Pump, fan and gearbox builders keep asking us for a 4 kW motor, and we keep sending them elsewhere. I'd like our own: an ordinary three-phase induction motor, totally enclosed, with its own fan, standing on feet. It has to drop into existing machines, so the interfaces are IEC frame 100L. The shaft axis is 100 mm above the base, with four 12 mm foot holes on 160 across by 140 along, the first pair 63 mm behind the shaft shoulder. The shaft end is 28 mm diameter by 60 long with an 8 x 7 key. Supply is 50 Hz, 400 V in star or 230 V in delta, changed over by the electrician on site. Speed is just under 1,500 rpm, and it must run equally well either way round.

It will work in wet, dusty pump rooms and barns, at up to 40 °C, standing cold overnight and sweating inside. Make it IP55 with class F insulation. Some customers use belts, so allow 1,200 N of side pull at the middle of the shaft end together with 900 N of thrust either way, and 20,000 hours from the bearings. Cables arrive from either side, through an M20 or M25 gland. Nobody's finger should reach the fan. Keep it within 420 mm long, 240 wide and 260 high, and under 32 kg.

Plan on 30,000 a year. It's a middle-priced product: not the cheapest on the shelf, but cost counts. We're a light-alloy foundry and machine shop with a press line and a small winding room. The foundry runs ordinary casting alloy only. It can't cast pure aluminium, and I'm not buying a plant for that.

---

**What fixes the size**

4 kW at about 1,445 rpm is 4,000 / 151.3 = 26.4 Nm. Just under 1,500 rpm on 50 Hz means four poles. The axis is 100 mm above the base, and that limits the diameter. A 160 mm core, a 4 mm barrel wall and 8.5 mm of fin reach 92.5 mm below the axis, which leaves 7.5 mm over the base. I can't go much wider, so the power has to come from length.

Each phase sees 230 V in star and in delta. With 168 turns and a winding factor of 0.96, the flux is 230 / (4.44 x 50 x 168 x 0.96) = 6.4 mWb a pole, or about 6.0 after the winding's own drop. Half of that passes through the 12 mm of steel behind the slots. At a core length of 148 mm that is about 1.75 T. A cheaper 120 mm core would need about 2.15 T, which is saturated, so I take 148.

The stator has 36 slots and six coils of 28 turns a phase, in a single layer that a small winding room can draw in. Each turn is three 0.8 mm wires: 8.8 A / 1.51 mm² = 5.8 A/mm². With enamel, and each counted as a square, the 84 wires fill about 72% of the room inside liner and wedge, which is snug; a trial winding must show that the coils go in. Aramid paper lines the slots and pultruded glass-fibre wedges close them.

**A cage without casting**

The usual cage is pure aluminium cast straight into the rotor, and our foundry can't do that. Ordinary casting alloy conducts much worse and would add slip and heat. So I build the cage: 28 bars sawn from drawn aluminium 1350, driven into the slots, with a forged and turned ring furnace-brazed to each end. The slots are skewed 10 degrees, one stator slot, to keep the slot ripple out of the cage. The soft bars twist as they go in.

The rotor is stamped 0.35 mm oversize on the radius and ground after brazing, on its own shaft. This leaves a 0.35 mm air gap. Spigot play, bearing seat and belt pull together take about 0.04 mm of it.

**Frame and cooling**

I compare cast iron with die-cast aluminium for the frame. Core, copper and rotor already weigh about 23 kg. The aluminium castings add about 4 kg; iron at the same walls would add about 11 and break the 32 kg limit. At 30,000 a year the die is justified, and it gives feet, fins, terminal box and flanges in one piece of A380. The price is draft on every fin, fins lying parallel to each slide's pull, and 0.5 mm of stock on machined faces.

The frame is bored to 159.8 mm for the 160 mm core. Heating it to 200 °C opens it by 160 x 22e-6 x 180 = 0.6 mm, so the stator drops in. In service at about 93 °C the grip falls by 160 x 10e-6 x 73 = 0.12 mm to 0.08 mm, which still holds hundreds of Nm, so no screws are needed.

The fan sits on the shaft. Curved blades move more air, but only one way round, so I use nine straight radial ones in glass-filled polypropylene. The fan-end shield carries an eight-sided duct 210 mm wide, which turns the air forward along the fins. A moulded polypropylene cover closes it. Its grille slots are 6 mm wide, and spokes 8.5 mm deep stop a hand from pushing the grille into the fan.

**Belt pull, thrust and heat growth**

The side pull acts 54.5 mm outside the drive bearing's centre, and the bearings are 212 mm apart. The drive bearing therefore carries 1,200 x 266.5 / 212 = 1,508 N, or about 1,550 N with its share of the rotor. That calls for a 6306 at the drive end; a 6205 is enough at the fan end, where about 0.5 kN against its 14 kN gives over 200,000 h.

One bearing must hold the shaft lengthwise and the other must float. The drive bearing's inner ring sits between a shaft shoulder and a circlip. A 5 mm steel retainer, drawn up by three M5 screws, clamps its outer ring in the shield. The fan-end bearing slides in its seat against a wave spring, which takes up heat growth and preloads both bearings with about 125 N.

The shaft is C45. At the circlip groove, 28.6 mm across, the belt bends it with 1,200 N x 45 mm, or about 24 MPa nominal; a notch factor of 4 makes 96, well under C45's 250 or so in rotating bending. Between the bearings it bows about 0.01 mm.

**Keeping water out and letting it out**

The shields enter the frame on 168 mm spigots. V-rings turn with the shaft and rub on machined, unpainted lands. Because the motor sweats inside, sealing alone isn't enough. Silicone plugs with a weep groove sit low in the drive-end shield and under the frame at the fan end.

**The terminal box**

With the box on top, cables can enter from either side. Each side wall has an M20 and an M25 knock-out, cast shut with a 0.5 mm web. Six brass M5 studs stand on a 23 x 23 mm grid in a thermoset board, so the same three links make star along one row or delta across the rows. The six leads come up from the drive-end coil end through a window in the box floor, held by a slit silicone grommet. The lid presses a sponge gasket from 2 mm to 1.3 mm, set by cast stops under its two screws.

**Order of assembly**

1. Line the slots, insert coils and wedges, weld and lace the leads, varnish.
2. Shrink the frame onto the stator. Bring the leads up through the window, then fit the grommet, board, lugs and links.
3. Drive in the bars, braze on the rings, press in the knurled shaft, grind and balance.
4. Put the retainer, bearings and drive-end shield on the rotor. Slide it into the frame and bolt up.
5. Fit the wave spring and fan-end shield, then seals, drain plugs, fan, cover and key.
6. Fit the earth screw, lid and rating plate. Test and run.

Bearings, seals, circlips, spring, key, studs, lugs and screws are standard bought parts.

**Check against the brief**

- Feet and shaft end: met, at 100 high, 160 x 140, 63 behind the shoulder, with 12 mm holes, and 28 x 60 with an 8 x 7 key.
- Size: met, at 364.5 x 210 x 229 mm within 420 x 240 x 260. Mass: met, at 28.2 kg of 32.
- 230/400 V changeover, both directions of rotation, glands from either side: met.
- Fingers: met at the grille, with 6 mm slots against a 12 mm finger. The air outlet round the frame is wider in places and is to be tested with a probe finger; if it reaches the fan, the shield's vanes must stand closer.
- Bearing life: not yet shown for fatigue; the life of the grease is to be tested. With 900 N of thrust plus the preload, the equivalent load is 0.46 x 1,550 + 1.5 x 1,025 = 2.25 kN. Against a rating of about 28 kN that gives about 22,000 h against 20,000. That is too close on an approximate rating without magnetic pull: both must be worked out for the chosen make, or the bearing enlarged.
- 4 kW and speed: to be tested. I estimate about 1,445 rpm.
- Class F at 40 °C: to be tested. I estimate 650 W of losses. Over about 0.35 m² of skin at 35 W/m²K the frame rises 53 K, and the winding perhaps 75 to 95 K against the 105 K allowed. No heat run backs this yet.
- IP55: to be tested.
- Cost: not costed; to be priced at 30,000 a year before release.

The main weakness is efficiency. 4,000 / 4,650 is 86%, just under the 86.6% of class IE2 and well short of IE3 at 88.6%, so this motor can't be sold where those classes are law. A copper cage would gain about one point for some 2.5 kg and a higher price. Even that misses IE3, so core and winding must change too wherever it is law. This stays open until the buyer names the markets. The knurled fit between shaft and rotor core also needs a torque test, and the brazed joints need a check on every batch.

design.py (build123d, millimetres) builds the pieces and their assembly, and ends with product, the parts list, where each made piece names the folder of its shop programs. Its other words: bodies: what moves as one, the first standing still; joins: how the copies of a body hold; joints: a tree, each at 0 in the pose drawn; flexible: thin and springy; order: each copy with the way it comes from, and how far; show: about six seconds of the product at work; stands: false if it is held, hung or bolted down; mounted: what a wall, door or bench holds; set: formed after fitting; in_place: wound, tied or threaded where it sits; yearly: how many are made in a year; spec: the ratings, loads, sizes and flows of such a product; lead: screwed in along its way; harnesses: wires and cables with their ends, holds and runs, cut to length. Part 1 of 2:

FILE: design.py
"""Three-phase fan-cooled induction motor: IEC 100L, long core, four poles, 4 kW, 230/400 V. X is the shaft's axis."""
from math import cos, pi, radians, sin, sqrt, tan

from build123d import *


BOTH = (-1, 1)
QUARTERS = [(i, j) for i in BOTH for j in BOTH]
DRAFT, STOCK = 1.5, 0.5  # die castings: degrees, and metal left on machined faces
CHAMFER = 0.5  # on shaft steps, spigots and the mouths of seats
CLEAR = {4: 4.5, 5: 5.5}  # ISO 273 holes
TAP_L, LUG_TAP_L, BOSS_TAP_L, EARTH_TAP_L = 12, 12, 8.5, 6.5  # thread depths

# Feet: IEC 60072, 100L
HEIGHT, FOOT_A, FOOT_B, FOOT_C, FOOT_HOLE = 100, 160, 140, 63, 12
FOOT_L, FOOT_IN, FOOT_OUT, FOOT_T, LEG_T = 176, 56, 97, 12, 5
HAUNCH_L, HAUNCH_H, HAUNCH_ANGLE = 93, 22, 32
POCKET_X, POCKET_Y = 65.5, 77

# Frame, from its drive-end face, which lies FRAME_X behind the shaft's shoulder
FRAME_X, FRAME_L, BARREL_R, RIM_R, WALL = 38, 184, 84, 87.5, 4
SPIGOT_D, SPIGOT_L, RECESS_L, SPIGOT_PLAY = 168, 4.5, 5, 0.04
MIDDLE = FOOT_C + FOOT_B / 2 - FRAME_X
FINS, FIN_PITCH, FIN_TIP, FIN_T, OUTER_FIN_Z, TOP_FIN_Z = 9, 9.5, 92.5, 2, 51.5, 93
FIN_ROWS = [(k - FINS // 2) * FIN_PITCH for k in range(FINS)]
FLANGE_L, FLANGE_H, EAR_T, NICK_X, LUG_L, LUG_Y = 16, 108, 5, 9, 17.5, 77
BOX_X, BOX_L, BOX_W, BOX_R, BOX_TOP, BOSS_TOP, POST, POST_R = 65.5, 115, 112, 5, 103.5, 93, 9.5, 5
KNOCKOUTS, KNOCKOUT_Z = ((41.5, 20.5), (77.5, 25.5)), 87  # EN 62444 glands M20 and M25: a seal of 33 outside, a nut of 32 x 6 inside
KNOCKOUT_WEB = 0.5
WEB_END, LIFT_X, LIFT_Z, LIFT_D = 160, 140, 84, 18
EARTH_X, EARTH_Z = 13, 80.5
WINDOW_X, WINDOW_Z, WINDOW_L, WINDOW_W, WINDOW_H = 17, 88, 6.5, 44, 8.3
PLATE_X, PLATE_L, PLATE_H, PLATE_T, PLATE_R, PLATE_HOLE, RIVET_D, RIVET_L = 102.5, 75, 44, 0.5, 1, 2.3, 2, 5
FOOT_HOLES = [(MIDDLE + i * FOOT_B / 2, j * FOOT_A / 2) for i, j in QUARTERS]
FRONT_BOLTS = [(i * 87, j * 47.5) for i, j in QUARTERS]
REAR_BOLTS = [(i * 70.5, j * 56.5) for i, j in QUARTERS]
POSTS = [(i * (BOX_L / 2 - POST + POST_R), j * (BOX_W / 2 - POST + POST_R)) for i, j in QUARTERS]
LID_BOLTS, LID_CORNERS = POSTS[1:3], [(i * BOX_L / 2, j * BOX_W / 2) for i, j in QUARTERS[1:3]]
RIVETS = [(i * 34.5, j * 2 * FIN_PITCH) for i, j in QUARTERS]

# Cores, winding and cage
CORE_D, CORE_BORE, CORE_FROM, CORE_L, AIR_GAP, SHRINK_FIT = 160, 98, 24.5, 148, 0.35, 0.2
STATOR_SLOTS, STATOR_TOOTH, SLOT_START, SLOT_ROUND, SLOT_MOUTH = 36, 4.3, 49.8, 64.5, 2.6
ROTOR_SLOTS, ROTOR_TOOTH, BAR_START, BAR_EAVE, BAR_CREST, BRIDGE, BAR_OUT, BAR_PLAY = 28, 5, 29.5, 47, 2.4, 0.45, 3, 0.04
LINER_T, LINER_L, WEDGE_T, COIL_END, COIL_IN, COIL_R = 0.25, CORE_L + 6, 1.2, 32, 51.5, 72.5
ROTOR_D, ROTOR_BORE, BAR_L, SKEW = CORE_BORE - 2 * AIR_GAP, 36, CORE_L + 2 * BAR_OUT, 360 / STATOR_SLOTS
RING_IN, RING_R, RING_L, RING_SPIGOT, BLADE_R, BLADE_L, CAGE_BLADES = 21, 48, 10, 2 * BAR_START - 0.1, 39.5, 8, 7
CORE_X, REAR_X = FRAME_X + CORE_FROM + CORE_L / 2, FRAME_X + FRAME_L

# Shaft, from its shoulder: IEC 60072 end, DIN 6885 A key, DIN 332 M10 centre
END_D, END_L, KEY_L, KEY_W, KEY_H, KEY_DEPTH, KEY_ANGLE, END_TAP, END_TAP_L = 28, 60, 50, 8, 7, 4, 60, 10, 22
CENTRE_D, CENTRE_BORE, CENTRE_L, PILOT_D, PILOT_L = 14.9, 10.5, 7.5, 8.5, 27.5
KEY_FIT = 0.03  # P9
FRONT_BEARING, REAR_BEARING = (30, 72, 19), (25, 52, 15)  # ISO 15: 6306 and 6205
FRONT_SEAT, REAR_SEAT, SEAT_FIT, BORE_FIT = 15, 229, 0.01, 0.02  # k5 and H7
COLLAR_D, NECK_D, KNURL_FROM, KNURL_L, KNURL_FIT = 38, 32, 70, 60, 0.08
FAN_X, FAN_BORE, FAN_FLAT, HUB_L, SHAFT_END = 259, 20, 8, 22, 286
FAN_PLAY, FAN_GRIP, CRUSH_D = 0.2, 0.15, 1.5
FRONT_GROOVE, FAN_GROOVE = (28.6, 1.6), (19, 1.3)  # DIN 471
SHAFT_STEPS = [(END_D, 0), (FRONT_BEARING[0] + SEAT_FIT, FRONT_SEAT + FRONT_BEARING[2]), (COLLAR_D, CORE_X - CORE_L / 2),
               (ROTOR_BORE, CORE_X + CORE_L / 2), (NECK_D, REAR_SEAT), (REAR_BEARING[0] + SEAT_FIT, FAN_X), (FAN_BORE, SHAFT_END)]
GROOVES = [(FRONT_SEAT - FRONT_GROOVE[1], *FRONT_GROOVE), (FAN_X + HUB_L + FAN_PLAY, *FAN_GROOVE)]

# Shields, each from the face that meets the frame
FRONT_FACE, SCREW_FACE, FRONT_SEAL, FRONT_FLOOR = -29, -28, -30, FRONT_SEAT - FRAME_X
RELIEF_D, RELIEF_L, ABUTMENT_D, ABUTMENT_L, HUB_GAP, SHAFT_GAP, SEAL_FACE_D = 46, 2.5, 64, 0.7, 0.3, 0.5, 45
REAR_HUB, REAR_FACE, REAR_SEAL, SPRING_L = 6, 29, 30, 3
REAR_FLOOR = REAR_SEAT + REAR_BEARING[2] + SPRING_L - REAR_X
RETAINER_D, RETAINER_BORE, RETAINER_T = 94, ABUTMENT_D, 5
RETAINER_CIRCLE = 80
RETAINER_BOLTS = [(RETAINER_CIRCLE / 2 * cos(radians(a)), RETAINER_CIRCLE / 2 * sin(radians(a))) for a in (30, 150, 270)]
DUCT_W, DUCT_H, DUCT_CUT, DUCT_X, DUCT_L, PAD_T = 210, 188, (39, 36), 1, 30, 6
VANE_Y, VANE_Z, VANE_T = (46, 56), (40, 54), 3
DRAIN_D, FRONT_DRAIN, SPARE_DRAIN = 6, (22, -74), (74, 13)
REAR_DRAIN, DRAIN_Z, SUMP_Z, RIBS = 175.5, 87.6, 83.4, 6  # the rear drain is in the frame's underside

# Fan and its cover
COVER_X, COVER_L, COVER_R, COVER_T, CROWN_R, SLIT_X = 28.5, 54, 89, 2.5, 44, 12
GRILLE_R, GRILLE_RINGS, GRILLE_PITCH, GRILLE_SLOT, SPOKES, SPOKE_H = 64, 6, 8.5, 6, 16, 8.5
COVER_BOLTS = [(i * 73, j * 73) for i, j in QUARTERS]
FAN_R, FAN_DISC, FAN_L, FAN_TIP, FAN_T, FAN_BLADES = 79, 138, 30, 16, 2.5, 9

# Lid and terminals
RIM_H, LID_H, LID_T, ROOF = 7.5, 24, 2.5, 77
GASKET_T, GASKET_SET, NOTCH, NOTCH_R, LID_STOP = 2, 1.3, 6.6, 2.1, 6
LIP_H, LIP_T, LIP_PLAY, LIP_BREAK = 3, 1.8, 0.4, 50
LOCK_T = 0.5  # lock washers, pressed flat
BOARD_L, BOARD_W, BOARD_T, BOARD_SEAT, STUD_SEAT, STUD_PITCH = 68, 44, 11, 5, 7, 23
LINK_W, LINK_R, LINK_T, LINK_HOLE, NUT_H = 10, 4, 1, 5.3, 4.7
STUDS = [(i * STUD_PITCH, j * STUD_PITCH / 2) for j in BOTH for i in (-1, 0, 1)]
BOARD_BOLTS, EARTH_BOSS = [BOX_X + i * STUD_PITCH / 2 for i in BOTH], 110

# Winding leads, in the order of the studs (IEC 60034-8); each carries the phase current, in star as in delta
MARKS, PHASE_COLOURS = ("U1", "V1", "W1", "W2", "U2", "V2"), {"U": "brown", "V": "black", "W": "grey"}
LEAD_WIRE, LEAD_D, PHASE_AMPS = "1.5 mm2 silicone 600 V", 3, 8.8
LUG_T, LUG_REACH, LUG_AXIS, LUG_TURN = 0.8, 14, 1.5, 25  # DIN 46234 5-2.5; barrel down and turned toward the grommet, clear of the supply's lugs
LEAD_PITCH, LEAD_GRIP, GROMMET_HEAD, GROMMET_SLIT, BEAD_R = 7, 0.1, 2, 1.2, 83
LACINGS, LACED_D = (45, 75, 105, 135), 7  # degrees from the top of the coil end, each between two slots
WELD_ANGLE, WELD_R, WELD_DEPTH, WELD_SLANT = 24, 67.5, 1.5, 25  # each sleeved weld is bedded in the coil end behind its lacing
LANE_X, LANE_Y, LANE_DROP, LANE_BEND = 1.5, 29, 6, 16  # the leads lie one under another beside the board, clear of lid and entries
WELD_TAIL, LACED_L, COIL_RUNS, BOX_RUNS = 28, 33, (80, 75, 70), (61, 61, 80)  # free lengths; those in the box let a lug lift off its stud


def outline(points, plane=Plane.XY, rounds=()):
    """A polygon; rounds: (index of a corner, radius)."""
    with BuildSketch(plane) as s:
        Polygon(*points, align=None)
        for k, radius in rounds:
            fillet(s.vertices().sort_by_distance((*points[k], 0))[0], radius)
    return s.sketch


def octagon(plane, w, h, cut, inset=0, r=0):
    a, b = w / 2, h / 2
    half = [(a - cut[0], -b), (a, cut[1] - b), (a, b - cut[1]), (a - cut[0], b)]
    with BuildSketch(plane) as s:
        Polygon(*half, *[(-u, -v) for u, v in half], align=None)
        if inset:
            offset(amount=-inset, kind=Kind.INTERSECTION)
        if r:
            fillet(s.vertices(), r)
    return s.sketch


def discs(plane, d, places=((0, 0),)):
    with BuildSketch(plane) as s:
        with Locations(*places):
            Circle(d / 2)
    return s.sketch


def pads(plane, w, h, places=((0, 0),), r=0):
    with BuildSketch(plane) as s:
        with Locations(*places):
            RectangleRounded(w, h, r) if r else Rectangle(w, h)
    return s.sketch


def stepped(start, *steps):
    """The half section of a shaft or bore: each step is (diameter, x at its end)."""
    points = [(start, 0)]
    for d, x in steps:
        points += [(points[-1][0], d / 2), (x, d / 2)]
    return outline(points + [(steps[-1][1], 0)])


# Planes at x, at -y and at z
across, side, level = Plane.YZ.offset, Plane.XZ.offset, Plane.XY.offset


def lead_in(d, x, way):
    """The chamfer at the mouth of a seat that runs that way from x."""
    return extrude(discs(across(x), d + 2 * CHAMFER), way * 2 * CHAMFER, taper=45, mode=Mode.PRIVATE)


def round_spigot(way):
    """The half section of the room round a shield's spigot, which points that way."""
    r, end = (SPIGOT_D - SPIGOT_PLAY) / 2, way * SPIGOT_L
    return outline([(0, r), (end - way * CHAMFER, r), (end, r - CHAMFER), (end, 120), (0, 120)])


def box_opening(plane, inset=0):
    """The terminal box's mouth, with a screw post in each corner."""
    with BuildSketch(plane) as s:
        Rectangle(BOX_L - 2 * (WALL + inset), BOX_W - 2 * (WALL + inset))
        with GridLocations(BOX_L, BOX_W, 2, 2):
            RectangleRounded(2 * (POST + inset), 2 * (POST + inset), POST_R + inset, mode=Mode.SUBTRACT)
    return s.sketch


def cast_bore():
    """Two drafted cores meet at the shoulder that stops the stator."""
    mouth, end = SPIGOT_D / 2 - STOCK, FRAME_L + STOCK
    return outline([(-STOCK, 0), (-STOCK, mouth), (CORE_FROM - 2.5, mouth - 0.4), (CORE_FROM - 1.5, 78.5), (CORE_FROM, 78.3),
                    (CORE_FROM + CORE_L - 1, 79.6), (end - 9, mouth - 0.3), (end, mouth), (end, 0)])


def frame_casting():
    end, sole, top, wall_y = FRAME_L + STOCK, -HEIGHT - STOCK, BOX_TOP, BOX_W / 2
    lean = tan(radians(1))
    barrel = outline([(-STOCK, 0), (-STOCK, RIM_R), (22, RIM_R), (30, BARREL_R), (end - 13, BARREL_R), (end - 9, RIM_R), (end, RIM_R), (end, 0)])
    with BuildPart() as box:
        extrude(pads(level(top), BOX_L, BOX_W, [(BOX_X, 0)], BOX_R), -46, taper=-1)
        extrude(box_opening(Plane((BOX_X, 0, top))), -46, taper=1, mode=Mode.SUBTRACT)
    with BuildPart() as foot:
        extrude(pads(side(FOOT_OUT), FOOT_L, 2 * FOOT_T, [(MIDDLE, -HEIGHT)]), FOOT_IN - FOOT_OUT, taper=-1)
        fillet(foot.faces().sort_by(Axis.Y)[0].edges().filter_by(Axis.Z), 6)
        leg = extrude(pads(side(FOOT_OUT), FOOT_L, 46, [(MIDDLE, sole + 23)]), FOOT_IN - FOOT_OUT, taper=-1, mode=Mode.PRIVATE)
        split(leg, side(FOOT_IN + LEG_T), Keep.BOTTOM, mode=Mode.ADD)
        fillet(foot.edges().filter_by(Axis.X).sort_by_distance((MIDDLE, -FOOT_IN - LEG_T, FOOT_T - HEIGHT))[0], 4)
        haunch = extrude(pads(side(FOOT_OUT), HAUNCH_L, 48, [(MIDDLE, sole + 24)]), FOOT_IN - FOOT_OUT, taper=-DRAFT, mode=Mode.PRIVATE)
        slope = Plane((0, -FOOT_OUT, HAUNCH_H - HEIGHT)).rotated((HAUNCH_ANGLE, 0, 0))
        split(haunch, slope, Keep.BOTTOM, mode=Mode.ADD)
        rooms = [(MIDDLE + i * (HAUNCH_L - WALL) / 4, -POCKET_Y) for i in BOTH]  # cored from below
        split(extrude(pads(level(sole), 42.5, 34, rooms, 2), 45, taper=DRAFT, mode=Mode.PRIVATE), slope.offset(-WALL), Keep.BOTTOM, mode=Mode.SUBTRACT)
        extrude(pads(level(sole), 37, 32, [(MIDDLE + i * POCKET_X, -POCKET_Y) for i in BOTH], 3), FOOT_T - 5, taper=3, mode=Mode.SUBTRACT)
        extrude(discs(level(sole), FOOT_HOLE + 10, FOOT_HOLES[::2]), FOOT_T - 4, taper=-3)
        extrude(discs(level(sole), FOOT_HOLE - 1.5, FOOT_HOLES[::2]), FOOT_T - 2, taper=3, mode=Mode.SUBTRACT)
        split(bisect_by=level(sole))
        split(bisect_by=Plane((0, -FOOT_IN - 1, sole), z_dir=(0, -1, 1.2 * lean)))
    with BuildPart() as flank:
        add(foot.part)
        fin_l, fin_x = FRAME_L - FLANGE_L, (FRAME_L + FLANGE_L) / 2 - 1
        extrude(pads(side(FIN_TIP), fin_l, FIN_T, [(fin_x, z) for z in FIN_ROWS]), -24, taper=-DRAFT)
        extrude(pads(side(LUG_Y), fin_l, FIN_T, [(fin_x, j * OUTER_FIN_Z) for j in BOTH]), -20, taper=-DRAFT)
        extrude(pads(side(FIN_TIP), 2 * FLANGE_L, FLANGE_H), -30, taper=-1)
        extrude(pads(side(FIN_TIP), 1.5, 10, [(NICK_X, j * (FLANGE_H / 2 - 3)) for j in BOTH]), -2, taper=3, mode=Mode.SUBTRACT)
        extrude(pads(side(LUG_Y), 2 * LUG_L, 10, [(FRAME_L, z) for y, z in REAR_BOLTS[:2]], 3), -26, taper=-DRAFT)
        extrude(discs(side(FIN_TIP), 5, [(PLATE_X + x, z) for x, z in RIVETS]), -15, taper=-DRAFT)
        # Lifting web, and the two cheeks that steady an outer earth lug
        web_l = WEB_END - BOX_X - BOX_L / 2 + BOX_R + 1
        web = extrude(pads(level(top), web_l, WALL, [(WEB_END - web_l / 2, WALL / 2 - wall_y)]), -46, taper=-1, mode=Mode.PRIVATE)
        split(web, Plane((WEB_END, 0, 97)).rotated((0, 6, 0)), Keep.BOTTOM, mode=Mode.ADD)
        extrude(pads(side(wall_y - 2), 9, 3, [(EARTH_X, EARTH_Z + 6.5)]), 8, taper=DRAFT)
        extrude(pads(side(wall_y - 2), 9, 14, [(EARTH_X, EARTH_Z - 11.5)]), 8, taper=DRAFT)
    with BuildPart() as p:
        revolve(barrel, Axis.X)
        add([box.part, flank.part])
        mirror(flank.part, Plane.XZ)
        extrude(pads(level(-FIN_TIP), CORE_L - 10, FIN_T, [(CORE_X - FRAME_X, y) for y in FIN_ROWS]), 24, taper=-DRAFT)
        extrude(pads(level(TOP_FIN_Z), 32, FIN_T, [(BOX_X + BOX_L / 2 + 15, y) for y in FIN_ROWS[2:-2]]), -20, taper=-DRAFT)  # clear of a hook
        extrude(pads(level(WINDOW_Z), WINDOW_L + 5, WINDOW_W + 4, [(WINDOW_X, 0)]), -6, taper=-3)  # the grommet's seat
        extrude(pads(level(-DRAIN_Z), 16, 16, [(REAR_DRAIN - 1, 0)], 4), 6, taper=-3)
        extrude(discs(level(BOSS_TOP), 8, [(x, 0) for x in (*BOARD_BOLTS, EARTH_BOSS)]), -12, taper=-3)
        split(bisect_by=across(-STOCK))
        split(bisect_by=across(end), keep=Keep.BOTTOM)
        revolve(cast_bore(), Axis.X, mode=Mode.SUBTRACT)
        # The leads' window and the rear drain's sump
        extrude(pads(level(WINDOW_Z), WINDOW_L, WINDOW_W, [(WINDOW_X, 0)], 2), -WINDOW_H - 2, taper=3, mode=Mode.SUBTRACT)
        extrude(pads(across(REAR_DRAIN - 4.5), 8, 8, [(0, 4 - SUMP_Z)]), end - REAR_DRAIN + 5, taper=-1, mode=Mode.SUBTRACT)
        # Hollows in the flanges and cored leads for the drills
        hollow = [(90, 5), (90, 41.5), (81, 41.5), (81, 50), (71.5, 50), (81, 32), (85, 18), (86.5, 5)]
        for i, j in QUARTERS:
            extrude(outline([(i * y, j * z) for y, z in hollow], across(-STOCK)), FLANGE_L - WALL, taper=2.5, mode=Mode.SUBTRACT)
        extrude(discs(across(-STOCK), 5, FRONT_BOLTS), FLANGE_L - 3, taper=2, mode=Mode.SUBTRACT)
        extrude(discs(across(end), 4, REAR_BOLTS), -LUG_TAP_L - 2, taper=1, mode=Mode.SUBTRACT)
        extrude(discs(level(top), 3.2, [(BOX_X + x, y) for x, y in POSTS]), -10, taper=1.5, mode=Mode.SUBTRACT)
        for j in BOTH:
            extrude(discs(side(j * (wall_y + 1)), 3.1, [(EARTH_X, EARTH_Z)]), -j * EARTH_TAP_L, taper=2, mode=Mode.SUBTRACT)
            extrude(discs(side(j * (wall_y + 1)), LIFT_D, [(LIFT_X, LIFT_Z)]), -j * 7, taper=3, mode=Mode.SUBTRACT)
            for x, d in KNOCKOUTS:
                inside = Pos(x, j * (wall_y - WALL - lean * (top - KNOCKOUT_Z)), KNOCKOUT_Z) * Rot(-j, 0, 0)
                groove = [(d / 2 + u, j * (KNOCKOUT_WEB + v)) for u, v in ((0.4, 5), (0, 0), (-0.6, 0), (-2.2, 5))]
                add(inside * revolve(outline(groove), Axis.Y, mode=Mode.PRIVATE), mode=Mode.SUBTRACT)
    return p.part


def make_frame():
    with BuildPart() as p:
        add(frame_casting())
        revolve(stepped(-1, (240, 0), (SPIGOT_D, RECESS_L), (CORE_BORE, CORE_FROM), (CORE_D - SHRINK_FIT, FRAME_L - RECESS_L),
                        (SPIGOT_D, FRAME_L), (240, FRAME_L + 1)), Axis.X, mode=Mode.SUBTRACT)
        add([lead_in(SPIGOT_D, 0, 1), lead_in(SPIGOT_D, FRAME_L, -1)], mode=Mode.SUBTRACT)
        split(bisect_by=level(-HEIGHT))
        extrude(discs(level(-DRAIN_Z), DRAIN_D, [(REAR_DRAIN, 0)]), WALL + 1, mode=Mode.SUBTRACT)
        extrude(discs(level(-HEIGHT), FOOT_HOLE, FOOT_HOLES), FOOT_T + 1, mode=Mode.SUBTRACT)
        extrude(discs(across(0), CLEAR[5], FRONT_BOLTS), FLANGE_L + 1, mode=Mode.SUBTRACT)
        extrude(discs(across(FRAME_L), 5, REAR_BOLTS), -LUG_TAP_L, mode=Mode.SUBTRACT)
        extrude(discs(level(BOX_TOP), 4, [(BOX_X + x, y) for x, y in LID_BOLTS]), -TAP_L, mode=Mode.SUBTRACT)
        extrude(discs(level(BOSS_TOP), 4, [(x, 0) for x in (*BOARD_BOLTS, EARTH_BOSS)]), -BOSS_TAP_L, mode=Mode.SUBTRACT)
        extrude(discs(side(FIN_TIP), RIVET_D, [(PLATE_X + x, z) for x, z in RIVETS]), -RIVET_L - 1, mode=Mode.SUBTRACT)
        for j in BOTH:
            extrude(discs(side(j * (BOX_W / 2 + 1)), 4, [(EARTH_X, EARTH_Z)]), -j * EARTH_TAP_L, mode=Mode.SUBTRACT)
    return p.part


def front_casting():
    spigot, seat, hub = SPIGOT_D / 2 + STOCK, FRONT_BEARING[1] / 2 - STOCK, FRONT_FLOOR + FRONT_BEARING[2] - HUB_GAP + STOCK
    eye, seal, floor, inner = FRONT_BEARING[0] / 2, FRONT_SEAL - STOCK, FRONT_FLOOR + ABUTMENT_L, FRONT_FACE + WALL
    with BuildPart() as p:
        extrude(pads(across(STOCK), 2 * FIN_TIP, FLANGE_H), -EAR_T - STOCK, taper=2)
        extrude(discs(across(STOCK), SPIGOT_D), -EAR_T - STOCK, mode=Mode.SUBTRACT)
        revolve(outline([(seal, eye - 0.3), (seal, SEAL_FACE_D / 2), (FRONT_SEAL - 5, 23), (FRONT_SEAL - 5, 25.5), (SCREW_FACE, 28), (SCREW_FACE, 45.5),
                         (FRONT_FACE - 3, 46.2), (FRONT_FACE - 3, 48.5), (FRONT_FACE, 51), (FRONT_FACE, RIM_R - 1.5), (STOCK, RIM_R), (STOCK, spigot + 0.2),
                         (SPIGOT_L, spigot), (SPIGOT_L, 81.5), (inner, 80.5), (inner, seat + 5), (hub, seat + 4.4), (hub, seat + 0.2), (floor, seat - 0.3),
                         (floor - ABUTMENT_L / 2, ABUTMENT_D / 2), (floor - ABUTMENT_L, RELIEF_D / 2 - STOCK), (floor - RELIEF_L, RELIEF_D / 2 - 0.7), (floor - RELIEF_L, eye)],
                        rounds=[(4, 2), (5, 0.8), (6, 1), (7, 1), (8, 3), (9, 2), (14, 1.5), (15, 1.5)]), Axis.X)
        fillet(p.edges().filter_by(GeomType.CIRCLE).filter_by_position(Axis.X, -EAR_T - 0.1, 0.1 - EAR_T), 3)
        extrude(discs(across(hub), 10, [*PolarLocations(seat + 6, len(RETAINER_BOLTS), 30)]), inner - 1 - hub, taper=-2)
        extrude(discs(across(hub), 5.3, RETAINER_BOLTS), inner + 3 - hub, taper=2, mode=Mode.SUBTRACT)
        with BuildSketch(across(inner)):  # ribs
            with PolarLocations(60.5, RIBS):
                Rectangle(44, 3)
        extrude(amount=8, taper=3)
        # The guard round the seal is open below, so that water runs out; a spare drain is cast shut
        extrude(pads(across(FRONT_SEAL), 14, 12, [(0, -25)]), -6, taper=-5, mode=Mode.SUBTRACT)
        extrude(discs(across(FRONT_FACE), 8, [SPARE_DRAIN]), 1, taper=10, mode=Mode.SUBTRACT)
    return p.part


def make_front_shield():
    d, outer, width = FRONT_BEARING
    hub = FRONT_FLOOR + width - HUB_GAP
    with BuildPart() as p:
        add(front_casting())
        revolve(stepped(FRONT_SEAL - 1, (SEAL_FACE_D, FRONT_SEAL), (d + 2 * SHAFT_GAP, FRONT_FLOOR - RELIEF_L), (RELIEF_D, FRONT_FLOOR - ABUTMENT_L),
                        (ABUTMENT_D, FRONT_FLOOR), (outer + BORE_FIT, hub), (RETAINER_D, 0)), Axis.X, mode=Mode.SUBTRACT)
        add(lead_in(outer + BORE_FIT, hub, -1), mode=Mode.SUBTRACT)
        revolve(round_spigot(1), Axis.X, mode=Mode.SUBTRACT)
        extrude(discs(across(0), CLEAR[5], FRONT_BOLTS + RETAINER_BOLTS), FRONT_FACE, mode=Mode.SUBTRACT)
        extrude(discs(across(FRONT_FACE), DRAIN_D, [FRONT_DRAIN]), WALL + 2, mode=Mode.SUBTRACT)
    return p.part


def duct(x, inset=0):
    return octagon(across(x), DUCT_W, DUCT_H, DUCT_CUT, inset, 6 - inset)


def rear_casting():
    spigot, seat, eye = SPIGOT_D / 2 + STOCK, REAR_BEARING[1] / 2 - STOCK, REAR_BEARING[0] / 2
    inner, floor, seal = REAR_FACE - WALL, REAR_FLOOR - STOCK, REAR_SEAL + STOCK
    with BuildPart() as p:
        # Vanes, corner webs and posts tie the eight-sided air duct to the cup
        vanes = [pads(across(DUCT_X), DUCT_W, VANE_T, [(0, j * z) for j in BOTH for z in VANE_Z]),
                 pads(across(DUCT_X), VANE_T, DUCT_H, [(j * y, 0) for j in BOTH for y in VANE_Y])]
        for row in vanes:
            extrude(row, 12, taper=2)
        extrude(pads(across(DUCT_X), DUCT_W, 11), WALL, taper=3)
        for y, z in COVER_BOLTS:
            web = [(63, 50), (79, 50), (79, 63), (102, 63), (63, 99)]
            extrude(outline([(u * y / abs(y), v * z / abs(z)) for u, v in web], across(DUCT_X)), PAD_T - DUCT_X, taper=3)
            with BuildSketch(across(DUCT_X)):
                SlotCenterPoint((y * 1.1, z * 1.1), (y, z), 8.8)
            extrude(amount=COVER_X - DUCT_X, taper=1)
        extrude(discs(across(PAD_T), 13, REAR_BOLTS), 8, taper=-3, mode=Mode.SUBTRACT)
        extrude(duct(0, 2), DUCT_L, mode=Mode.INTERSECT)
        extrude(discs(across(0), 2 * 82.5), DUCT_L, mode=Mode.SUBTRACT)
        extrude(discs(across(-STOCK), 11, REAR_BOLTS), 2, taper=-5)
        extrude(discs(across(COVER_X), 3.2, COVER_BOLTS), -10, taper=1.5, mode=Mode.SUBTRACT)
        with BuildPart():
            extrude(duct(DUCT_X), DUCT_L, taper=1)
            extrude(duct(DUCT_X + DUCT_L, 2.7), -DUCT_L, taper=DRAFT, mode=Mode.SUBTRACT)
        # Cup and bearing hub
        revolve(outline([(seal, eye - 0.3), (seal, SEAL_FACE_D / 2), (REAR_FACE, SEAL_FACE_D / 2 + 1.5), (REAR_FACE, 71), (15.5, 84.5), (WALL, 85), (WALL, RIM_R - 0.2),
                         (DUCT_X, RIM_R), (-STOCK, RIM_R - 0.1), (-STOCK, spigot + 0.2), (-SPIGOT_L, spigot), (-SPIGOT_L, 81.2), (14.5, 80.5), (inner, 70), (inner, 31.5),
                         (REAR_HUB - STOCK, 30.5), (REAR_HUB - STOCK, seat + 0.2), (floor, seat - 0.3), (floor, eye)],
                        rounds=[(2, 2), (3, 4), (4, 4), (5, 0.8), (12, 2), (13, 2), (14, 1.5)]), Axis.X)
    return p.part


def make_rear_shield():
    d, outer, width = REAR_BEARING
    with BuildPart() as p:
        add(rear_casting())
        revolve(stepped(0, (outer + 12, REAR_HUB), (outer + BORE_FIT, REAR_FLOOR), (d + 2 * SHAFT_GAP, REAR_SEAL), (outer, REAR_SEAL + 1)), Axis.X, mode=Mode.SUBTRACT)
        add(lead_in(outer + BORE_FIT, REAR_HUB, 1), mode=Mode.SUBTRACT)
        revolve(round_spigot(-1), Axis.X, mode=Mode.SUBTRACT)
        extrude(discs(across(0), CLEAR[5], REAR_BOLTS), PAD_T, mode=Mode.SUBTRACT)
        extrude(discs(across(COVER_X), 4, COVER_BOLTS), -TAP_L, mode=Mode.SUBTRACT)
    return p.part


def make_retainer():
    with BuildPart() as p:
        add(ring(RETAINER_BORE, RETAINER_D, RETAINER_T))
        extrude(discs(Plane.XY, 5, RETAINER_BOLTS), RETAINER_T, mode=Mode.SUBTRACT)
    return p.part


def slot_flank(at, count=STATOR_SLOTS, tooth=STATOR_TOOTH):
    """Half the width of a slot between parallel teeth."""
    return at * tan(pi / count) - tooth / 2 / cos(pi / count)


def slot(start, inset=0):
    """A round-ended stator slot."""
    a, centre = pi / STATOR_SLOTS, SLOT_ROUND
    r = centre * sin(a) - STATOR_TOOTH / 2 - inset
    u, v, w = centre - r * sin(a), r * cos(a), slot_flank(start, tooth=STATOR_TOOTH + 2 * inset)
    with BuildSketch() as s:
        with BuildLine():
            Polyline((u, v), (start, w), (start, -w), (u, -v))
            ThreePointArc((u, -v), (centre + r, 0), (u, v))
        make_face()
    return s.sketch


def make_stator_core():
    with BuildPart() as p:
        with BuildSketch(Plane.YZ):
            Circle(CORE_D / 2)
            Circle(CORE_BORE / 2, mode=Mode.SUBTRACT)
            shape = slot(SLOT_START)
            with PolarLocations(0, STATOR_SLOTS):
                add(shape, mode=Mode.SUBTRACT)
            with PolarLocations(CORE_BORE / 2, STATOR_SLOTS):
                Rectangle(3, SLOT_MOUTH, mode=Mode.SUBTRACT)
        extrude(amount=CORE_L / 2, both=True)
    return p.part


def make_slot_liner():
    with BuildPart() as p:
        with BuildSketch(Plane.YZ):
            add(slot(SLOT_START))
            add(slot(SLOT_START - 1, LINER_T), mode=Mode.SUBTRACT)
        extrude(amount=LINER_L / 2, both=True)
    return p.part


def both_flanks(half):
    return [(u, -v) for u, v in half] + half[::-1]


def wedge_section():
    return both_flanks([(u, slot_flank(u, tooth=STATOR_TOOTH + 2 * LINER_T)) for u in (SLOT_START, SLOT_START + WEDGE_T)])


def make_slot_wedge():  # bevelled to close on both legs of the liner
    with BuildPart() as p:
        extrude(outline(wedge_section(), Plane.YZ), LINER_L / 2, both=True)
    return p.part


def make_winding():  # three phases, 28 turns of 3 x 0.8 wire a slot
    # Coils, phase papers and lacing are drawn as the room that they fill
    with BuildPart() as p:
        with BuildSketch(Plane.YZ):
            shape = slot(SLOT_START + WEDGE_T, LINER_T)
            with PolarLocations(0, STATOR_SLOTS):
                add(shape)
        extrude(amount=CORE_L / 2 + 14, both=True)
        revolve(pads(Plane.XY, COIL_END - 4, COIL_R - COIL_IN, [(i * (CORE_L + COIL_END + 4) / 2, (COIL_R + COIL_IN) / 2) for i in BOTH], 8), Axis.X)
    return p.part


def bar_section(play=BAR_PLAY):
    """Without play it is the rotor's slot."""
    flank = [(u, slot_flank(u, ROTOR_SLOTS, ROTOR_TOOTH + 2 * play)) for u in (BAR_START, BAR_EAVE - play)]
    return both_flanks(flank + [(ROTOR_D / 2 - BRIDGE - play, BAR_CREST / 2)])


# The cage must be pure aluminium, which the shop does not cast: it is brazed from bars and rings
def make_rotor_bar(play=BAR_PLAY):  # skewed by one stator slot; its spring-back wedges it in the core
    twist = SKEW * BAR_L / CORE_L
    end = outline(bar_section(play), across(-BAR_L / 2)).face().rotate(Axis.X, -twist / 2)
    with BuildPart() as p:
        add(Solid.extrude_linear_with_rotation(end, (-BAR_L / 2, 0, 0), (BAR_L, 0, 0), twist))
    return p.part


def make_end_ring(stock=0):  # its spigot centres it in the bars; stirring blades and balancing pegs
    spigot = RING_SPIGOT / 2
    with BuildPart() as p:
        revolve(outline([(-stock, RING_R), (RING_L, RING_R - 0.6), (RING_L, RING_IN + 0.9), (0, RING_IN), (-BAR_OUT - stock, RING_IN + 0.4),
                         (-BAR_OUT - stock, spigot + stock), (-stock, spigot + 1.3 * stock)], rounds=[(1, 1.5), (2, 1.5)]), Axis.X)
        with BuildSketch(across(RING_L)):
            with PolarLocations(BLADE_R, CAGE_BLADES):
                SlotOverall(12, 4.5)
            with PolarLocations(BLADE_R, CAGE_BLADES, 180):
                Circle(2.5)
        extrude(amount=BLADE_L, taper=5)
    return p.part


def make_rotor_core(stock=0):
    bar = make_rotor_bar(play=0)
    with BuildPart() as p:
        add(ring(ROTOR_BORE, ROTOR_D + 2 * stock, CORE_L, across(-CORE_L / 2)))
        add([bar.rotate(Axis.X, 360 * k / ROTOR_SLOTS) for k in range(ROTOR_SLOTS)], mode=Mode.SUBTRACT)
    return p.part


def make_shaft():
    with BuildPart() as p:
        revolve(stepped(-END_L, *SHAFT_STEPS), Axis.X)
        chamfer([f.outer_wire().edge() for f in p.faces().filter_by(Axis.X)], CHAMFER)
        extrude(discs(across(KNURL_FROM), ROTOR_BORE + KNURL_FIT), KNURL_L)  # the knurl's crests
        for x, d, width in GROOVES:
            add(ring(d, COLLAR_D, width, across(x)), mode=Mode.SUBTRACT)
        with BuildSketch(Plane((-END_L / 2, 0, END_D / 2 - KEY_DEPTH))):
            SlotOverall(KEY_L, KEY_W - KEY_FIT)
        extrude(amount=KEY_H, mode=Mode.SUBTRACT)
        extrude(pads(across(FAN_X), FAN_BORE, 4, [(0, FAN_FLAT + 2)]), SHAFT_END - FAN_X, mode=Mode.SUBTRACT)
        for d, depth in (CENTRE_BORE, CENTRE_L), (END_TAP, END_TAP_L), (PILOT_D, PILOT_L):
            extrude(discs(across(-END_L), d), depth, mode=Mode.SUBTRACT)
        extrude(discs(across(-END_L), CENTRE_D), CENTRE_L, taper=30, mode=Mode.SUBTRACT)
    return p.part


def make_fan():  # straight blades blow in either direction
    with BuildPart() as p:
        with BuildSketch(Plane.YZ):
            with PolarLocations(FAN_R / 2 + 6, FAN_BLADES):
                Rectangle(FAN_R - 10, FAN_T)
        extrude(amount=FAN_L, taper=1)
        revolve(outline([(0, 0), (0, FAN_R), (FAN_TIP, FAN_R - 0.4), (FAN_L, FAN_R - 16), (FAN_L, 40), (HUB_L - 8, 16), (HUB_L - 8, 0)]), Axis.X, mode=Mode.INTERSECT)
        extrude(discs(Plane.YZ, FAN_DISC), FAN_T, taper=2)
        extrude(discs(Plane.YZ, FAN_BORE + 7), HUB_L, taper=1)
        with BuildSketch(Plane.YZ):
            Circle(FAN_BORE / 2 + FAN_PLAY)
            with Locations((0, FAN_FLAT + FAN_PLAY + 2)):
                Rectangle(FAN_BORE, 4, mode=Mode.SUBTRACT)
        extrude(amount=HUB_L, taper=-0.5, mode=Mode.SUBTRACT)
        # The drafted bore stands clear; straight crush ribs grip the shaft and its flat
        out = CRUSH_D / 2 - FAN_GRIP
        ribs = [*PolarLocations(FAN_BORE / 2 + out, 5, 150, 300), *[(i * FAN_BORE / 6, FAN_FLAT + out) for i in BOTH]]
        extrude(discs(Plane.YZ, CRUSH_D, ribs), HUB_L)
    return p.part


def dome(t):
    """The cover's half section, t under its skin."""
    return outline([(0, 0), (0, COVER_R - t), (COVER_L - t, COVER_R - 3 - t), (COVER_L - t, 0)], rounds=[(2, CROWN_R - t)])


def make_fan_cover():
    with BuildPart() as ribs:  # deep spokes keep a hand from pushing the grille into the fan
        with BuildSketch(across(COVER_L)):
            with PolarLocations(44, SPOKES):
                Rectangle(60, 2.8)
        extrude(amount=-SPOKE_H, taper=1)
        extrude(discs(across(COVER_L), 30), -SPOKE_H, taper=1)
        extrude(discs(across(COVER_L), 24.5), -SPOKE_H, taper=-1, mode=Mode.SUBTRACT)
        revolve(dome(COVER_T / 2), Axis.X, mode=Mode.INTERSECT)
    with BuildPart() as p:
        extrude(duct(0, 3.3), COVER_T, taper=2)  # closes the duct's corners
        revolve(dome(0), Axis.X)
        revolve(dome(COVER_T), Axis.X, mode=Mode.SUBTRACT)
        extrude(discs(Plane.YZ, 2 * COVER_R - 1), COVER_T, taper=45, mode=Mode.SUBTRACT)  # a flared mouth lets the air out
        with BuildSketch(across(COVER_L)):  # finger-proof grille
            for k in range(GRILLE_RINGS):
                Circle(GRILLE_R - GRILLE_PITCH * k)
                Circle(GRILLE_R - GRILLE_SLOT - GRILLE_PITCH * k, mode=Mode.SUBTRACT)
            with PolarLocations(0, SPOKES // 2, angular_range=180):
                Rectangle(2 * COVER_R, 3, mode=Mode.SUBTRACT)
        extrude(amount=-4 * COVER_T, mode=Mode.SUBTRACT)
        add(ribs.part)
        extrude(discs(Plane.YZ, CLEAR[4], COVER_BOLTS), COVER_T, mode=Mode.SUBTRACT)
        slit = [(0, 0), (0, 1.8), (8, 2.8), (14, 4.4), (22, 6.5), (22, 0)]
        for j in BOTH:
            extrude(outline([(SLIT_X + x, j * (COVER_R - deep)) for x, deep in slit]), 0.8, both=True, mode=Mode.SUBTRACT)
    return p.part


def make_lid():
    """A hipped roof on a flat rim; the hips leave room for the screws."""
    def roof(t):
        return [octagon(level(RIM_H - t), BOX_L - 4 - 2 * t, BOX_W - 4 - 2 * t, (22, 18)), octagon(level(LID_H - t), ROOF - t, ROOF - 1.5 * t, (1.1, 0.9))]

    rim = pads(Plane.XY, BOX_L, BOX_W, r=BOX_R)
    with BuildPart() as room:
        loft(roof(LID_T), ruled=True)
        extrude(pads(level(-LIP_H), BOX_L, BOX_W), LIP_H + RIM_H - LID_T)
        extrude(box_opening(level(-LIP_H), LIP_PLAY + LIP_T), LIP_H + LID_H, taper=3, mode=Mode.INTERSECT)
    with BuildPart() as p:
        extrude(rim, -GASKET_SET, taper=2)  # stops under the screws set the gasket's squeeze
        extrude(pads(Plane.XY, 2 * LID_STOP, 2 * LID_STOP, LID_CORNERS), -GASKET_SET, taper=5, mode=Mode.INTERSECT)
        extrude(rim, RIM_H, taper=2)
        with BuildPart() as hips:
            loft(roof(0), ruled=True)
            fillet(hips.faces().sort_by(Axis.Z)[-1].edges(), 2)
        # A lip backs the gasket and centres the lid in the box; it is broken over the M25 gland nuts
        extrude(box_opening(Plane.XY, LIP_PLAY), -LIP_H, taper=5)
        extrude(pads(Plane.XY, LIP_BREAK, BOX_W), -LIP_H, taper=-5, mode=Mode.SUBTRACT)
        add(room.part, mode=Mode.SUBTRACT)
        extrude(discs(level(-GASKET_SET), CLEAR[4], LID_BOLTS), GASKET_SET + RIM_H, taper=-3, mode=Mode.SUBTRACT)
    return p.part


def make_gasket():  # stuck to the lid round its lip; it runs inside the screws
    with BuildPart() as p:
        extrude(pads(Plane.XY, BOX_L, BOX_W, r=BOX_R), GASKET_T)
        extrude(box_opening(Plane.XY), GASKET_T, mode=Mode.SUBTRACT)
        extrude(pads(Plane.XY, 2 * NOTCH, 2 * NOTCH, LID_CORNERS, NOTCH_R), GASKET_T, mode=Mode.SUBTRACT)
    return p.part


def make_grommet():  # grips the six leads and keeps them off the window's edges
    depth, axis = WINDOW_H + 2 * GROMMET_HEAD, [(0, -WINDOW_Z)]
    with BuildPart() as p:
        # The bead catches under the wall, and is arched like it to leave the leads room for their bend
        extrude(pads(Plane.XY, WINDOW_L + 1.5, WINDOW_W + 1.5, r=2.7), -depth)
        extrude(discs(Plane.YZ, 2 * BEAD_R, axis), WINDOW_L, both=True, mode=Mode.INTERSECT)
        extrude(pads(Plane.XY, WINDOW_L + 0.8, WINDOW_W + 0.8, r=2.4), -depth, taper=3)
        extrude(discs(Plane.YZ, 2 * (BEAD_R - GROMMET_HEAD), axis), WINDOW_L, both=True, mode=Mode.SUBTRACT)
        chamfer(p.faces().sort_by_distance((0, 0, -depth))[0].edges(), 1)
        extrude(pads(Plane.XY, WINDOW_L + 2.5, WINDOW_W + 2.5, r=3), GROMMET_HEAD, taper=3)
        with BuildSketch(level(GROMMET_HEAD)):  # the leads, with their lugs on, are pressed in through the slits
            with GridLocations(0, LEAD_PITCH, 1, len(STUDS)):
                Circle((LEAD_D - LEAD_GRIP) / 2)
                Rectangle(WINDOW_L, GROMMET_SLIT, align=(Align.MIN, Align.CENTER))
        extrude(amount=-GROMMET_HEAD - depth, mode=Mode.SUBTRACT)
    return p.part


def make_terminal_board():
    screws = [(x - BOX_X, 0) for x in BOARD_BOLTS]
    with BuildPart() as p:
        extrude(pads(Plane.XY, BOARD_L, BOARD_W, r=4), BOARD_T, taper=DRAFT)
        extrude(pads(level(BOARD_T), 2.5, BOARD_W - 4, screws), 2, taper=5)  # creepage ribs
        with BuildSketch(level(STUD_SEAT)):  # pockets keep the studs' heads from turning
            with Locations(*STUDS):
                RegularPolygon(4.1, 6, major_radius=False)
        extrude(amount=-STUD_SEAT, taper=-1, mode=Mode.SUBTRACT)
        extrude(discs(level(STUD_SEAT), 5.2, STUDS), BOARD_T, taper=-1, mode=Mode.SUBTRACT)
        extrude(discs(level(BOARD_SEAT), 9.6, screws), BOARD_T, taper=-1, mode=Mode.SUBTRACT)
        extrude(discs(level(BOARD_SEAT), CLEAR[4], screws), -BOARD_SEAT, taper=-1, mode=Mode.SUBTRACT)
    return p.part


def make_link():
    with BuildPart() as p:
        with BuildSketch():
            RectangleRounded(STUD_PITCH + LINK_W, LINK_W, LINK_R)
            with GridLocations(STUD_PITCH, 0, 2, 1):
                Circle(LINK_HOLE / 2, mode=Mode.SUBTRACT)
        extrude(amount=LINK_T)
    return p.part


def make_rating_plate():
    with BuildPart() as p:
        extrude(pads(Plane.XY, PLATE_L, PLATE_H, r=PLATE_R), PLATE_T)
        extrude(discs(Plane.XY, PLATE_HOLE, RIVETS), PLATE_T, mode=Mode.SUBTRACT)
    return p.part


def make_drain_plug():  # its hollow shank is squeezed in the hole, with a barb behind the wall
    r = DRAIN_D / 2
    with BuildPart() as p:
        revolve(outline([(-2, 0), (-2, 4.3), (0, 4.5), (0, r + 0.2), (WALL + 0.2, r + 0.2), (WALL + 0.2, r + 0.6),
                         (7, r - 0.4), (7, 1.4), (0, 1.2), (0, 0)], rounds=[(1, 1)]), Axis.X)
        # Condensate weeps along this groove and out under the head, which keeps jets off
        extrude(pads(across(-0.8), 1.4, r, [(0, 0.8 - 1.5 * r)]), 8, mode=Mode.SUBTRACT)
    return p.part


# Bought parts
def ring(bore, d, length, plane=Plane.XY):
    with BuildPart() as p:
        extrude(discs(plane, d), length)
        extrude(discs(plane, bore), length, mode=Mode.SUBTRACT)
    return p.part


def bearing(bore, d, width):
    # Inner and outer ring; the row of balls is a ridge of the outer one, in the inner one's raceway
    land = bore + 0.32 * (d - bore)
    with BuildPart() as inner:
        add(ring(bore, land, width))
        add(ring(land - 1.2, d, 4.2, level(width / 2 - 2.1)), mode=Mode.SUBTRACT)
    with BuildPart() as outer:
        add([ring(land + 0.6, d, width), ring(land - 1, land + 2, 4, level(width / 2 - 2))])
    return inner.part, outer.part


def screw(d, length, head_d, head_h, key=0):
    """A socket head if a key is given, else a pan head with a cross recess."""
    with BuildPart() as p:
        extrude(discs(Plane.XY, head_d), head_h)
        fillet(p.edges().sort_by(Axis.Z)[-1], 0.5 if key else head_h / 2)
        extrude(discs(Plane.XY, d), -length)
        with BuildSketch(level(head_h)):
            if key:
                RegularPolygon(key / 2, 6, major_radius=False)
            else:
                Rectangle(d, 1)
                Rectangle(1, d)
        extrude(amount=-head_h / 2, mode=Mode.SUBTRACT)
    return p.part


def hexagon_m5(height, shank=0):
    """A nut, or with a shank a bolt."""
    with BuildPart() as p:
        with BuildSketch():
            RegularPolygon(4, 6, major_radius=False)
        extrude(amount=height)
        extrude(discs(Plane.XY, 5), -shank or height, mode=Mode.ADD if shank else Mode.SUBTRACT)
    return p.part


def circlip(bore, width, thickness):
    eyes = [(i * 3, bore / 2 + width * 0.6) for i in BOTH]
    with BuildPart() as p:
        extrude(discs(Plane.XY, bore + 1.6 * width, [(0, -0.2 * width)]), thickness)
        extrude(discs(Plane.XY, 4.6, eyes), thickness)
        for cut in discs(Plane.XY, bore), discs(Plane.XY, 2, eyes), pads(Plane.XY, 2, bore, [(0, bore / 2)]):
            extrude(cut, thickness, mode=Mode.SUBTRACT)
    return p.part


def make_rivet():
    with BuildPart() as p:
        revolve(outline([(0, -RIVET_L), (RIVET_D / 2, -RIVET_L), (RIVET_D / 2 + 0.03, 0), (1.8, 0), (1.8, 1.3), (0, 1.3)], Plane.XZ, [(4, 1.2)]))
    return p.part


def make_key():
    with BuildPart() as p:
        with BuildSketch():
            SlotOverall(KEY_L, KEY_W)
        extrude(amount=KEY_H)
    return p.part


def v_ring(d):
    """Stretched onto the shaft; its lip presses 0.3 past x = 0."""
    r = 0.97 * d / 2
    with BuildPart() as p:
        revolve(outline([(-6, r), (-6, r + 4.5), (-3, r + 4.5), (-2.5, r + 2), (-0.5, r + 7), (0.3, r + 6.7), (-1.5, r)]), Axis.X)
    return p.part


def make_wave_spring():  # four waves, 4 high when free; the crests press 0.1 into bearing and shield
    rise = (SPRING_L + 0.2 - 0.5) / 2
    rims = [Edge.make_spline([Vector(rise * (1 + cos(k * pi / 6)) - 0.1, r * cos(k * pi / 24), r * sin(k * pi / 24)) for k in range(48)], periodic=True) for r in (21.5, 25.5)]
    with BuildPart() as p:
        add(Solid.extrude(Face.make_surface_from_curves(*rims), (0.5, 0, 0)))
    return p.part


def make_ring_lug():
    with BuildPart() as p:
        extrude(pads(Plane.XY, 3, 8, [(0, 7)]), LUG_T)
        add(ring(LINK_HOLE, 10, LUG_T))
        extrude(discs(side(-LUG_REACH), 4, [(0, LUG_AXIS)]), 5)
    return p.part


def on_axis(x, y=0, z=0):
    return Pos(x, y, HEIGHT + z)


def on_rotor(x):
    return on_axis(x) * Rot(KEY_ANGLE, 0, 0)


def in_box(x, y, z):
    return on_axis(FRAME_X + BOX_X + x, y, z)

FORWARD, BACK = Rot(0, -90, 0), Rot(0, 90, 0)
LID_Z, LUG_Z = BOX_TOP + GASKET_SET, BOSS_TOP + BOARD_T + NUT_H
LINK_Z = LUG_Z + LUG_T
# Star for 400 V: the links lie in three layers on W2, U2 and V2, and washers at (stud, layer) fill the gaps
WASHERS = [(0, 0), (1, 0), (2, 0), (5, 0), (3, 1), (5, 2)]

if __name__ == "__main__":
    liner, wedge, plug, link, lug, rivet = make_slot_liner(), make_slot_wedge(), make_drain_plug(), make_link(), make_ring_lug(), make_rivet()
    front_screw, rear_screw, retainer_screw, lid_screw = screw(5, 30, 8.5, 5, 4), screw(5, 16, 8.5, 5, 4), screw(5, 30, 9.5, 3.7), screw(4, 20, 8, 3.1)
    small_screw, nut, stud = screw(4, 12, 8, 3.1), hexagon_m5(NUT_H), hexagon_m5(3.5, 20)
    washer, small_washer, seal_washer = ring(5.3, 10, 1), ring(4.3, 9, 0.8), ring(5.7, 9, 1)
    lock, small_lock, serrated = ring(5.3, 10, LOCK_T), ring(4.3, 9, LOCK_T), ring(4.3, 8, LOCK_T)
    (front_inner, front_outer), (rear_inner, rear_outer) = bearing(*FRONT_BEARING), bearing(*REAR_BEARING)
    bar, end_ring, wide_washer = make_rotor_bar(), make_end_ring(), ring(4.3, 12, 1)
    slots = [on_axis(CORE_X) * Rot(360 * k / STATOR_SLOTS, 0, 0) for k in range(STATOR_SLOTS)]
    stacks = [in_box(x, y, LINK_Z + (3 if y > 0 else 1) * LINK_T) for x, y in STUDS]
    plate = on_axis(FRAME_X + PLATE_X, -FIN_TIP) * Rot(90, 0, 0)
    assembly = Compound(children=[
        on_axis(FRAME_X) * make_frame(),  # Frame-1
        on_axis(FRAME_X) * make_front_shield(),  # Front shield-1
        on_axis(REAR_X) * make_rear_shield(),  # Rear shield-1
        on_axis(FRONT_SEAT + FRONT_BEARING[2]) * Plane.YZ.location * make_retainer(),  # Retainer-1
        on_axis(CORE_X) * make_stator_core(),  # Stator core-1
        *[place * liner for place in slots],  # Slot liner
        *[place * wedge for place in slots],  # Slot wedge
        on_axis(CORE_X) * make_winding(),  # Winding-1
        on_rotor(CORE_X) * make_rotor_core(),  # Rotor core-1
        *[on_rotor(CORE_X) * Rot(360 * k / ROTOR_SLOTS, 0, 0) * bar for k in range(ROTOR_SLOTS)],  # Rotor bar
        *[on_rotor(CORE_X) * Rot(0, turn, 0) * Pos(BAR_L / 2, 0) * end_ring for turn in (180, 0)],  # End ring
        on_rotor(0) * make_shaft(),  # Shaft-1
        on_rotor(-END_L / 2) * Pos(0, 0, END_D / 2 - KEY_DEPTH) * make_key(),  # Key-1
        on_rotor(FRONT_SEAT) * BACK * front_inner,  # Front bearing inner-1
        on_axis(FRONT_SEAT) * BACK * front_outer,  # Front bearing outer-1
        on_rotor(REAR_SEAT) * BACK * rear_inner,  # Rear bearing inner-1
        on_axis(REAR_SEAT) * BACK * rear_outer,  # Rear bearing outer-1
        on_rotor(FRONT_SEAT) * FORWARD * circlip(FRONT_GROOVE[0], 3.5, 1.5),  # Front circlip-1
        on_axis(REAR_SEAT + REAR_BEARING[2]) * make_wave_spring(),  # Wave spring-1
        on_rotor(FRAME_X + FRONT_SEAL) * v_ring(FRONT_BEARING[0]),  # Front seal-1
        on_rotor(REAR_X + REAR_SEAL) * Rot(0, 0, 180) * v_ring(REAR_BEARING[0]),  # Rear seal-1
        on_rotor(FAN_X) * make_fan(),  # Fan-1
        on_rotor(FAN_X + HUB_L + FAN_PLAY) * BACK * circlip(FAN_GROOVE[0], 2.6, 1.2),  # Rear circlip-1
        on_axis(REAR_X + COVER_X) * make_fan_cover(),  # Fan cover-1
        *[on_axis(FRAME_X + FLANGE_L + 0.15 + LOCK_T, *at) * BACK * front_screw for at in FRONT_BOLTS],  # Front screw
        *[on_axis(FRAME_X + FLANGE_L + 0.15, *at) * BACK * lock for at in FRONT_BOLTS],  # Front washer
        *[on_axis(FRAME_X - EAR_T, *at) * FORWARD * nut for at in FRONT_BOLTS],  # Front nut
        *[on_axis(FRAME_X + SCREW_FACE, *at) * FORWARD * seal_washer for at in RETAINER_BOLTS],  # Retainer washer
        *[on_axis(FRAME_X + SCREW_FACE - 1, *at) * FORWARD * retainer_screw for at in RETAINER_BOLTS],  # Retainer screw
        *[on_axis(REAR_X + PAD_T, *at) * BACK * lock for at in REAR_BOLTS],  # Rear washer
        *[on_axis(REAR_X + PAD_T + LOCK_T, *at) * BACK * rear_screw for at in REAR_BOLTS],  # Rear screw
        *[on_axis(REAR_X + COVER_X + COVER_T, *at) * BACK * wide_washer for at in COVER_BOLTS],  # Wide washer
        *[on_axis(REAR_X + COVER_X + COVER_T + 1, *at) * BACK * small_lock for at in COVER_BOLTS],  # Cover washer
        *[on_axis(REAR_X + COVER_X + COVER_T + 1 + LOCK_T, *at) * BACK * small_screw for at in COVER_BOLTS],  # Cover screw
        on_axis(FRAME_X + FRONT_FACE, *FRONT_DRAIN) * plug,  # Drain plug-1
        on_axis(FRAME_X + REAR_DRAIN, 0, -DRAIN_Z) * FORWARD * plug,  # Drain plug-2
        on_axis(FRAME_X + WINDOW_X, 0, WINDOW_Z) * make_grommet(),  # Grommet-1
        in_box(0, 0, BOSS_TOP) * make_terminal_board(),  # Terminal board-1
        *[on_axis(FRAME_X + x, 0, BOSS_TOP + BOARD_SEAT) * small_lock for x in BOARD_BOLTS],  # Board washer
        *[on_axis(FRAME_X + x, 0, BOSS_TOP + BOARD_SEAT + LOCK_T) * small_screw for x in BOARD_BOLTS],  # Board screw
        *[in_box(*at, BOSS_TOP + STUD_SEAT) * Rot(180, 0, 0) * stud for at in STUDS],  # Terminal stud
        *[in_box(*at, BOSS_TOP + BOARD_T) * nut for at in STUDS],  # Stud nut
        *[in_box(x, y, LINK_Z) * Rot(0, 0, LUG_TURN if y > 0 else 180 - LUG_TURN) * Rot(0, 180, 0) * lug for x, y in STUDS],  # Ring lug
        *[in_box(i * STUD_PITCH / 2, STUD_PITCH / 2, LINK_Z + k * LINK_T) * link for k, i in enumerate((-1, 1, -1))],  # Link
        *[in_box(*STUDS[n], LINK_Z + k * LINK_T) * washer for n, k in WASHERS],  # Terminal washer
        *[top * lock for top in stacks],  # Terminal lock washer
        *[top * Pos(0, 0, LOCK_T) * nut for top in stacks],  # Terminal nut
        on_axis(FRAME_X + EARTH_BOSS, 0, BOSS_TOP) * small_washer,  # Earth washer-1
        on_axis(FRAME_X + EARTH_BOSS, 0, BOSS_TOP + 0.8) * serrated,  # Earth lock washer-1
        on_axis(FRAME_X + EARTH_BOSS, 0, BOSS_TOP + 0.8 + LOCK_T) * screw(4, 8, 8, 3.1),  # Earth screw-1
        in_box(0, 0, BOX_TOP) * make_gasket(),  # Gasket-1
        in_box(0, 0, LID_Z) * make_lid(),  # Lid-1
        *[in_box(*at, LID_Z + RIM_H) * serrated for at in LID_BOLTS],  # Lid washer
        *[in_box(*at, LID_Z + RIM_H + LOCK_T) * lid_screw for at in LID_BOLTS],  # Lid screw
        plate * make_rating_plate(),  # Rating plate-1
        *[plate * Pos(*at, PLATE_T) * rivet for at in RIVETS],  # Plate rivet
    ])


def copies(name, count, first=1):
    return [f"{name}-{k}" for k in range(first, first + count)]
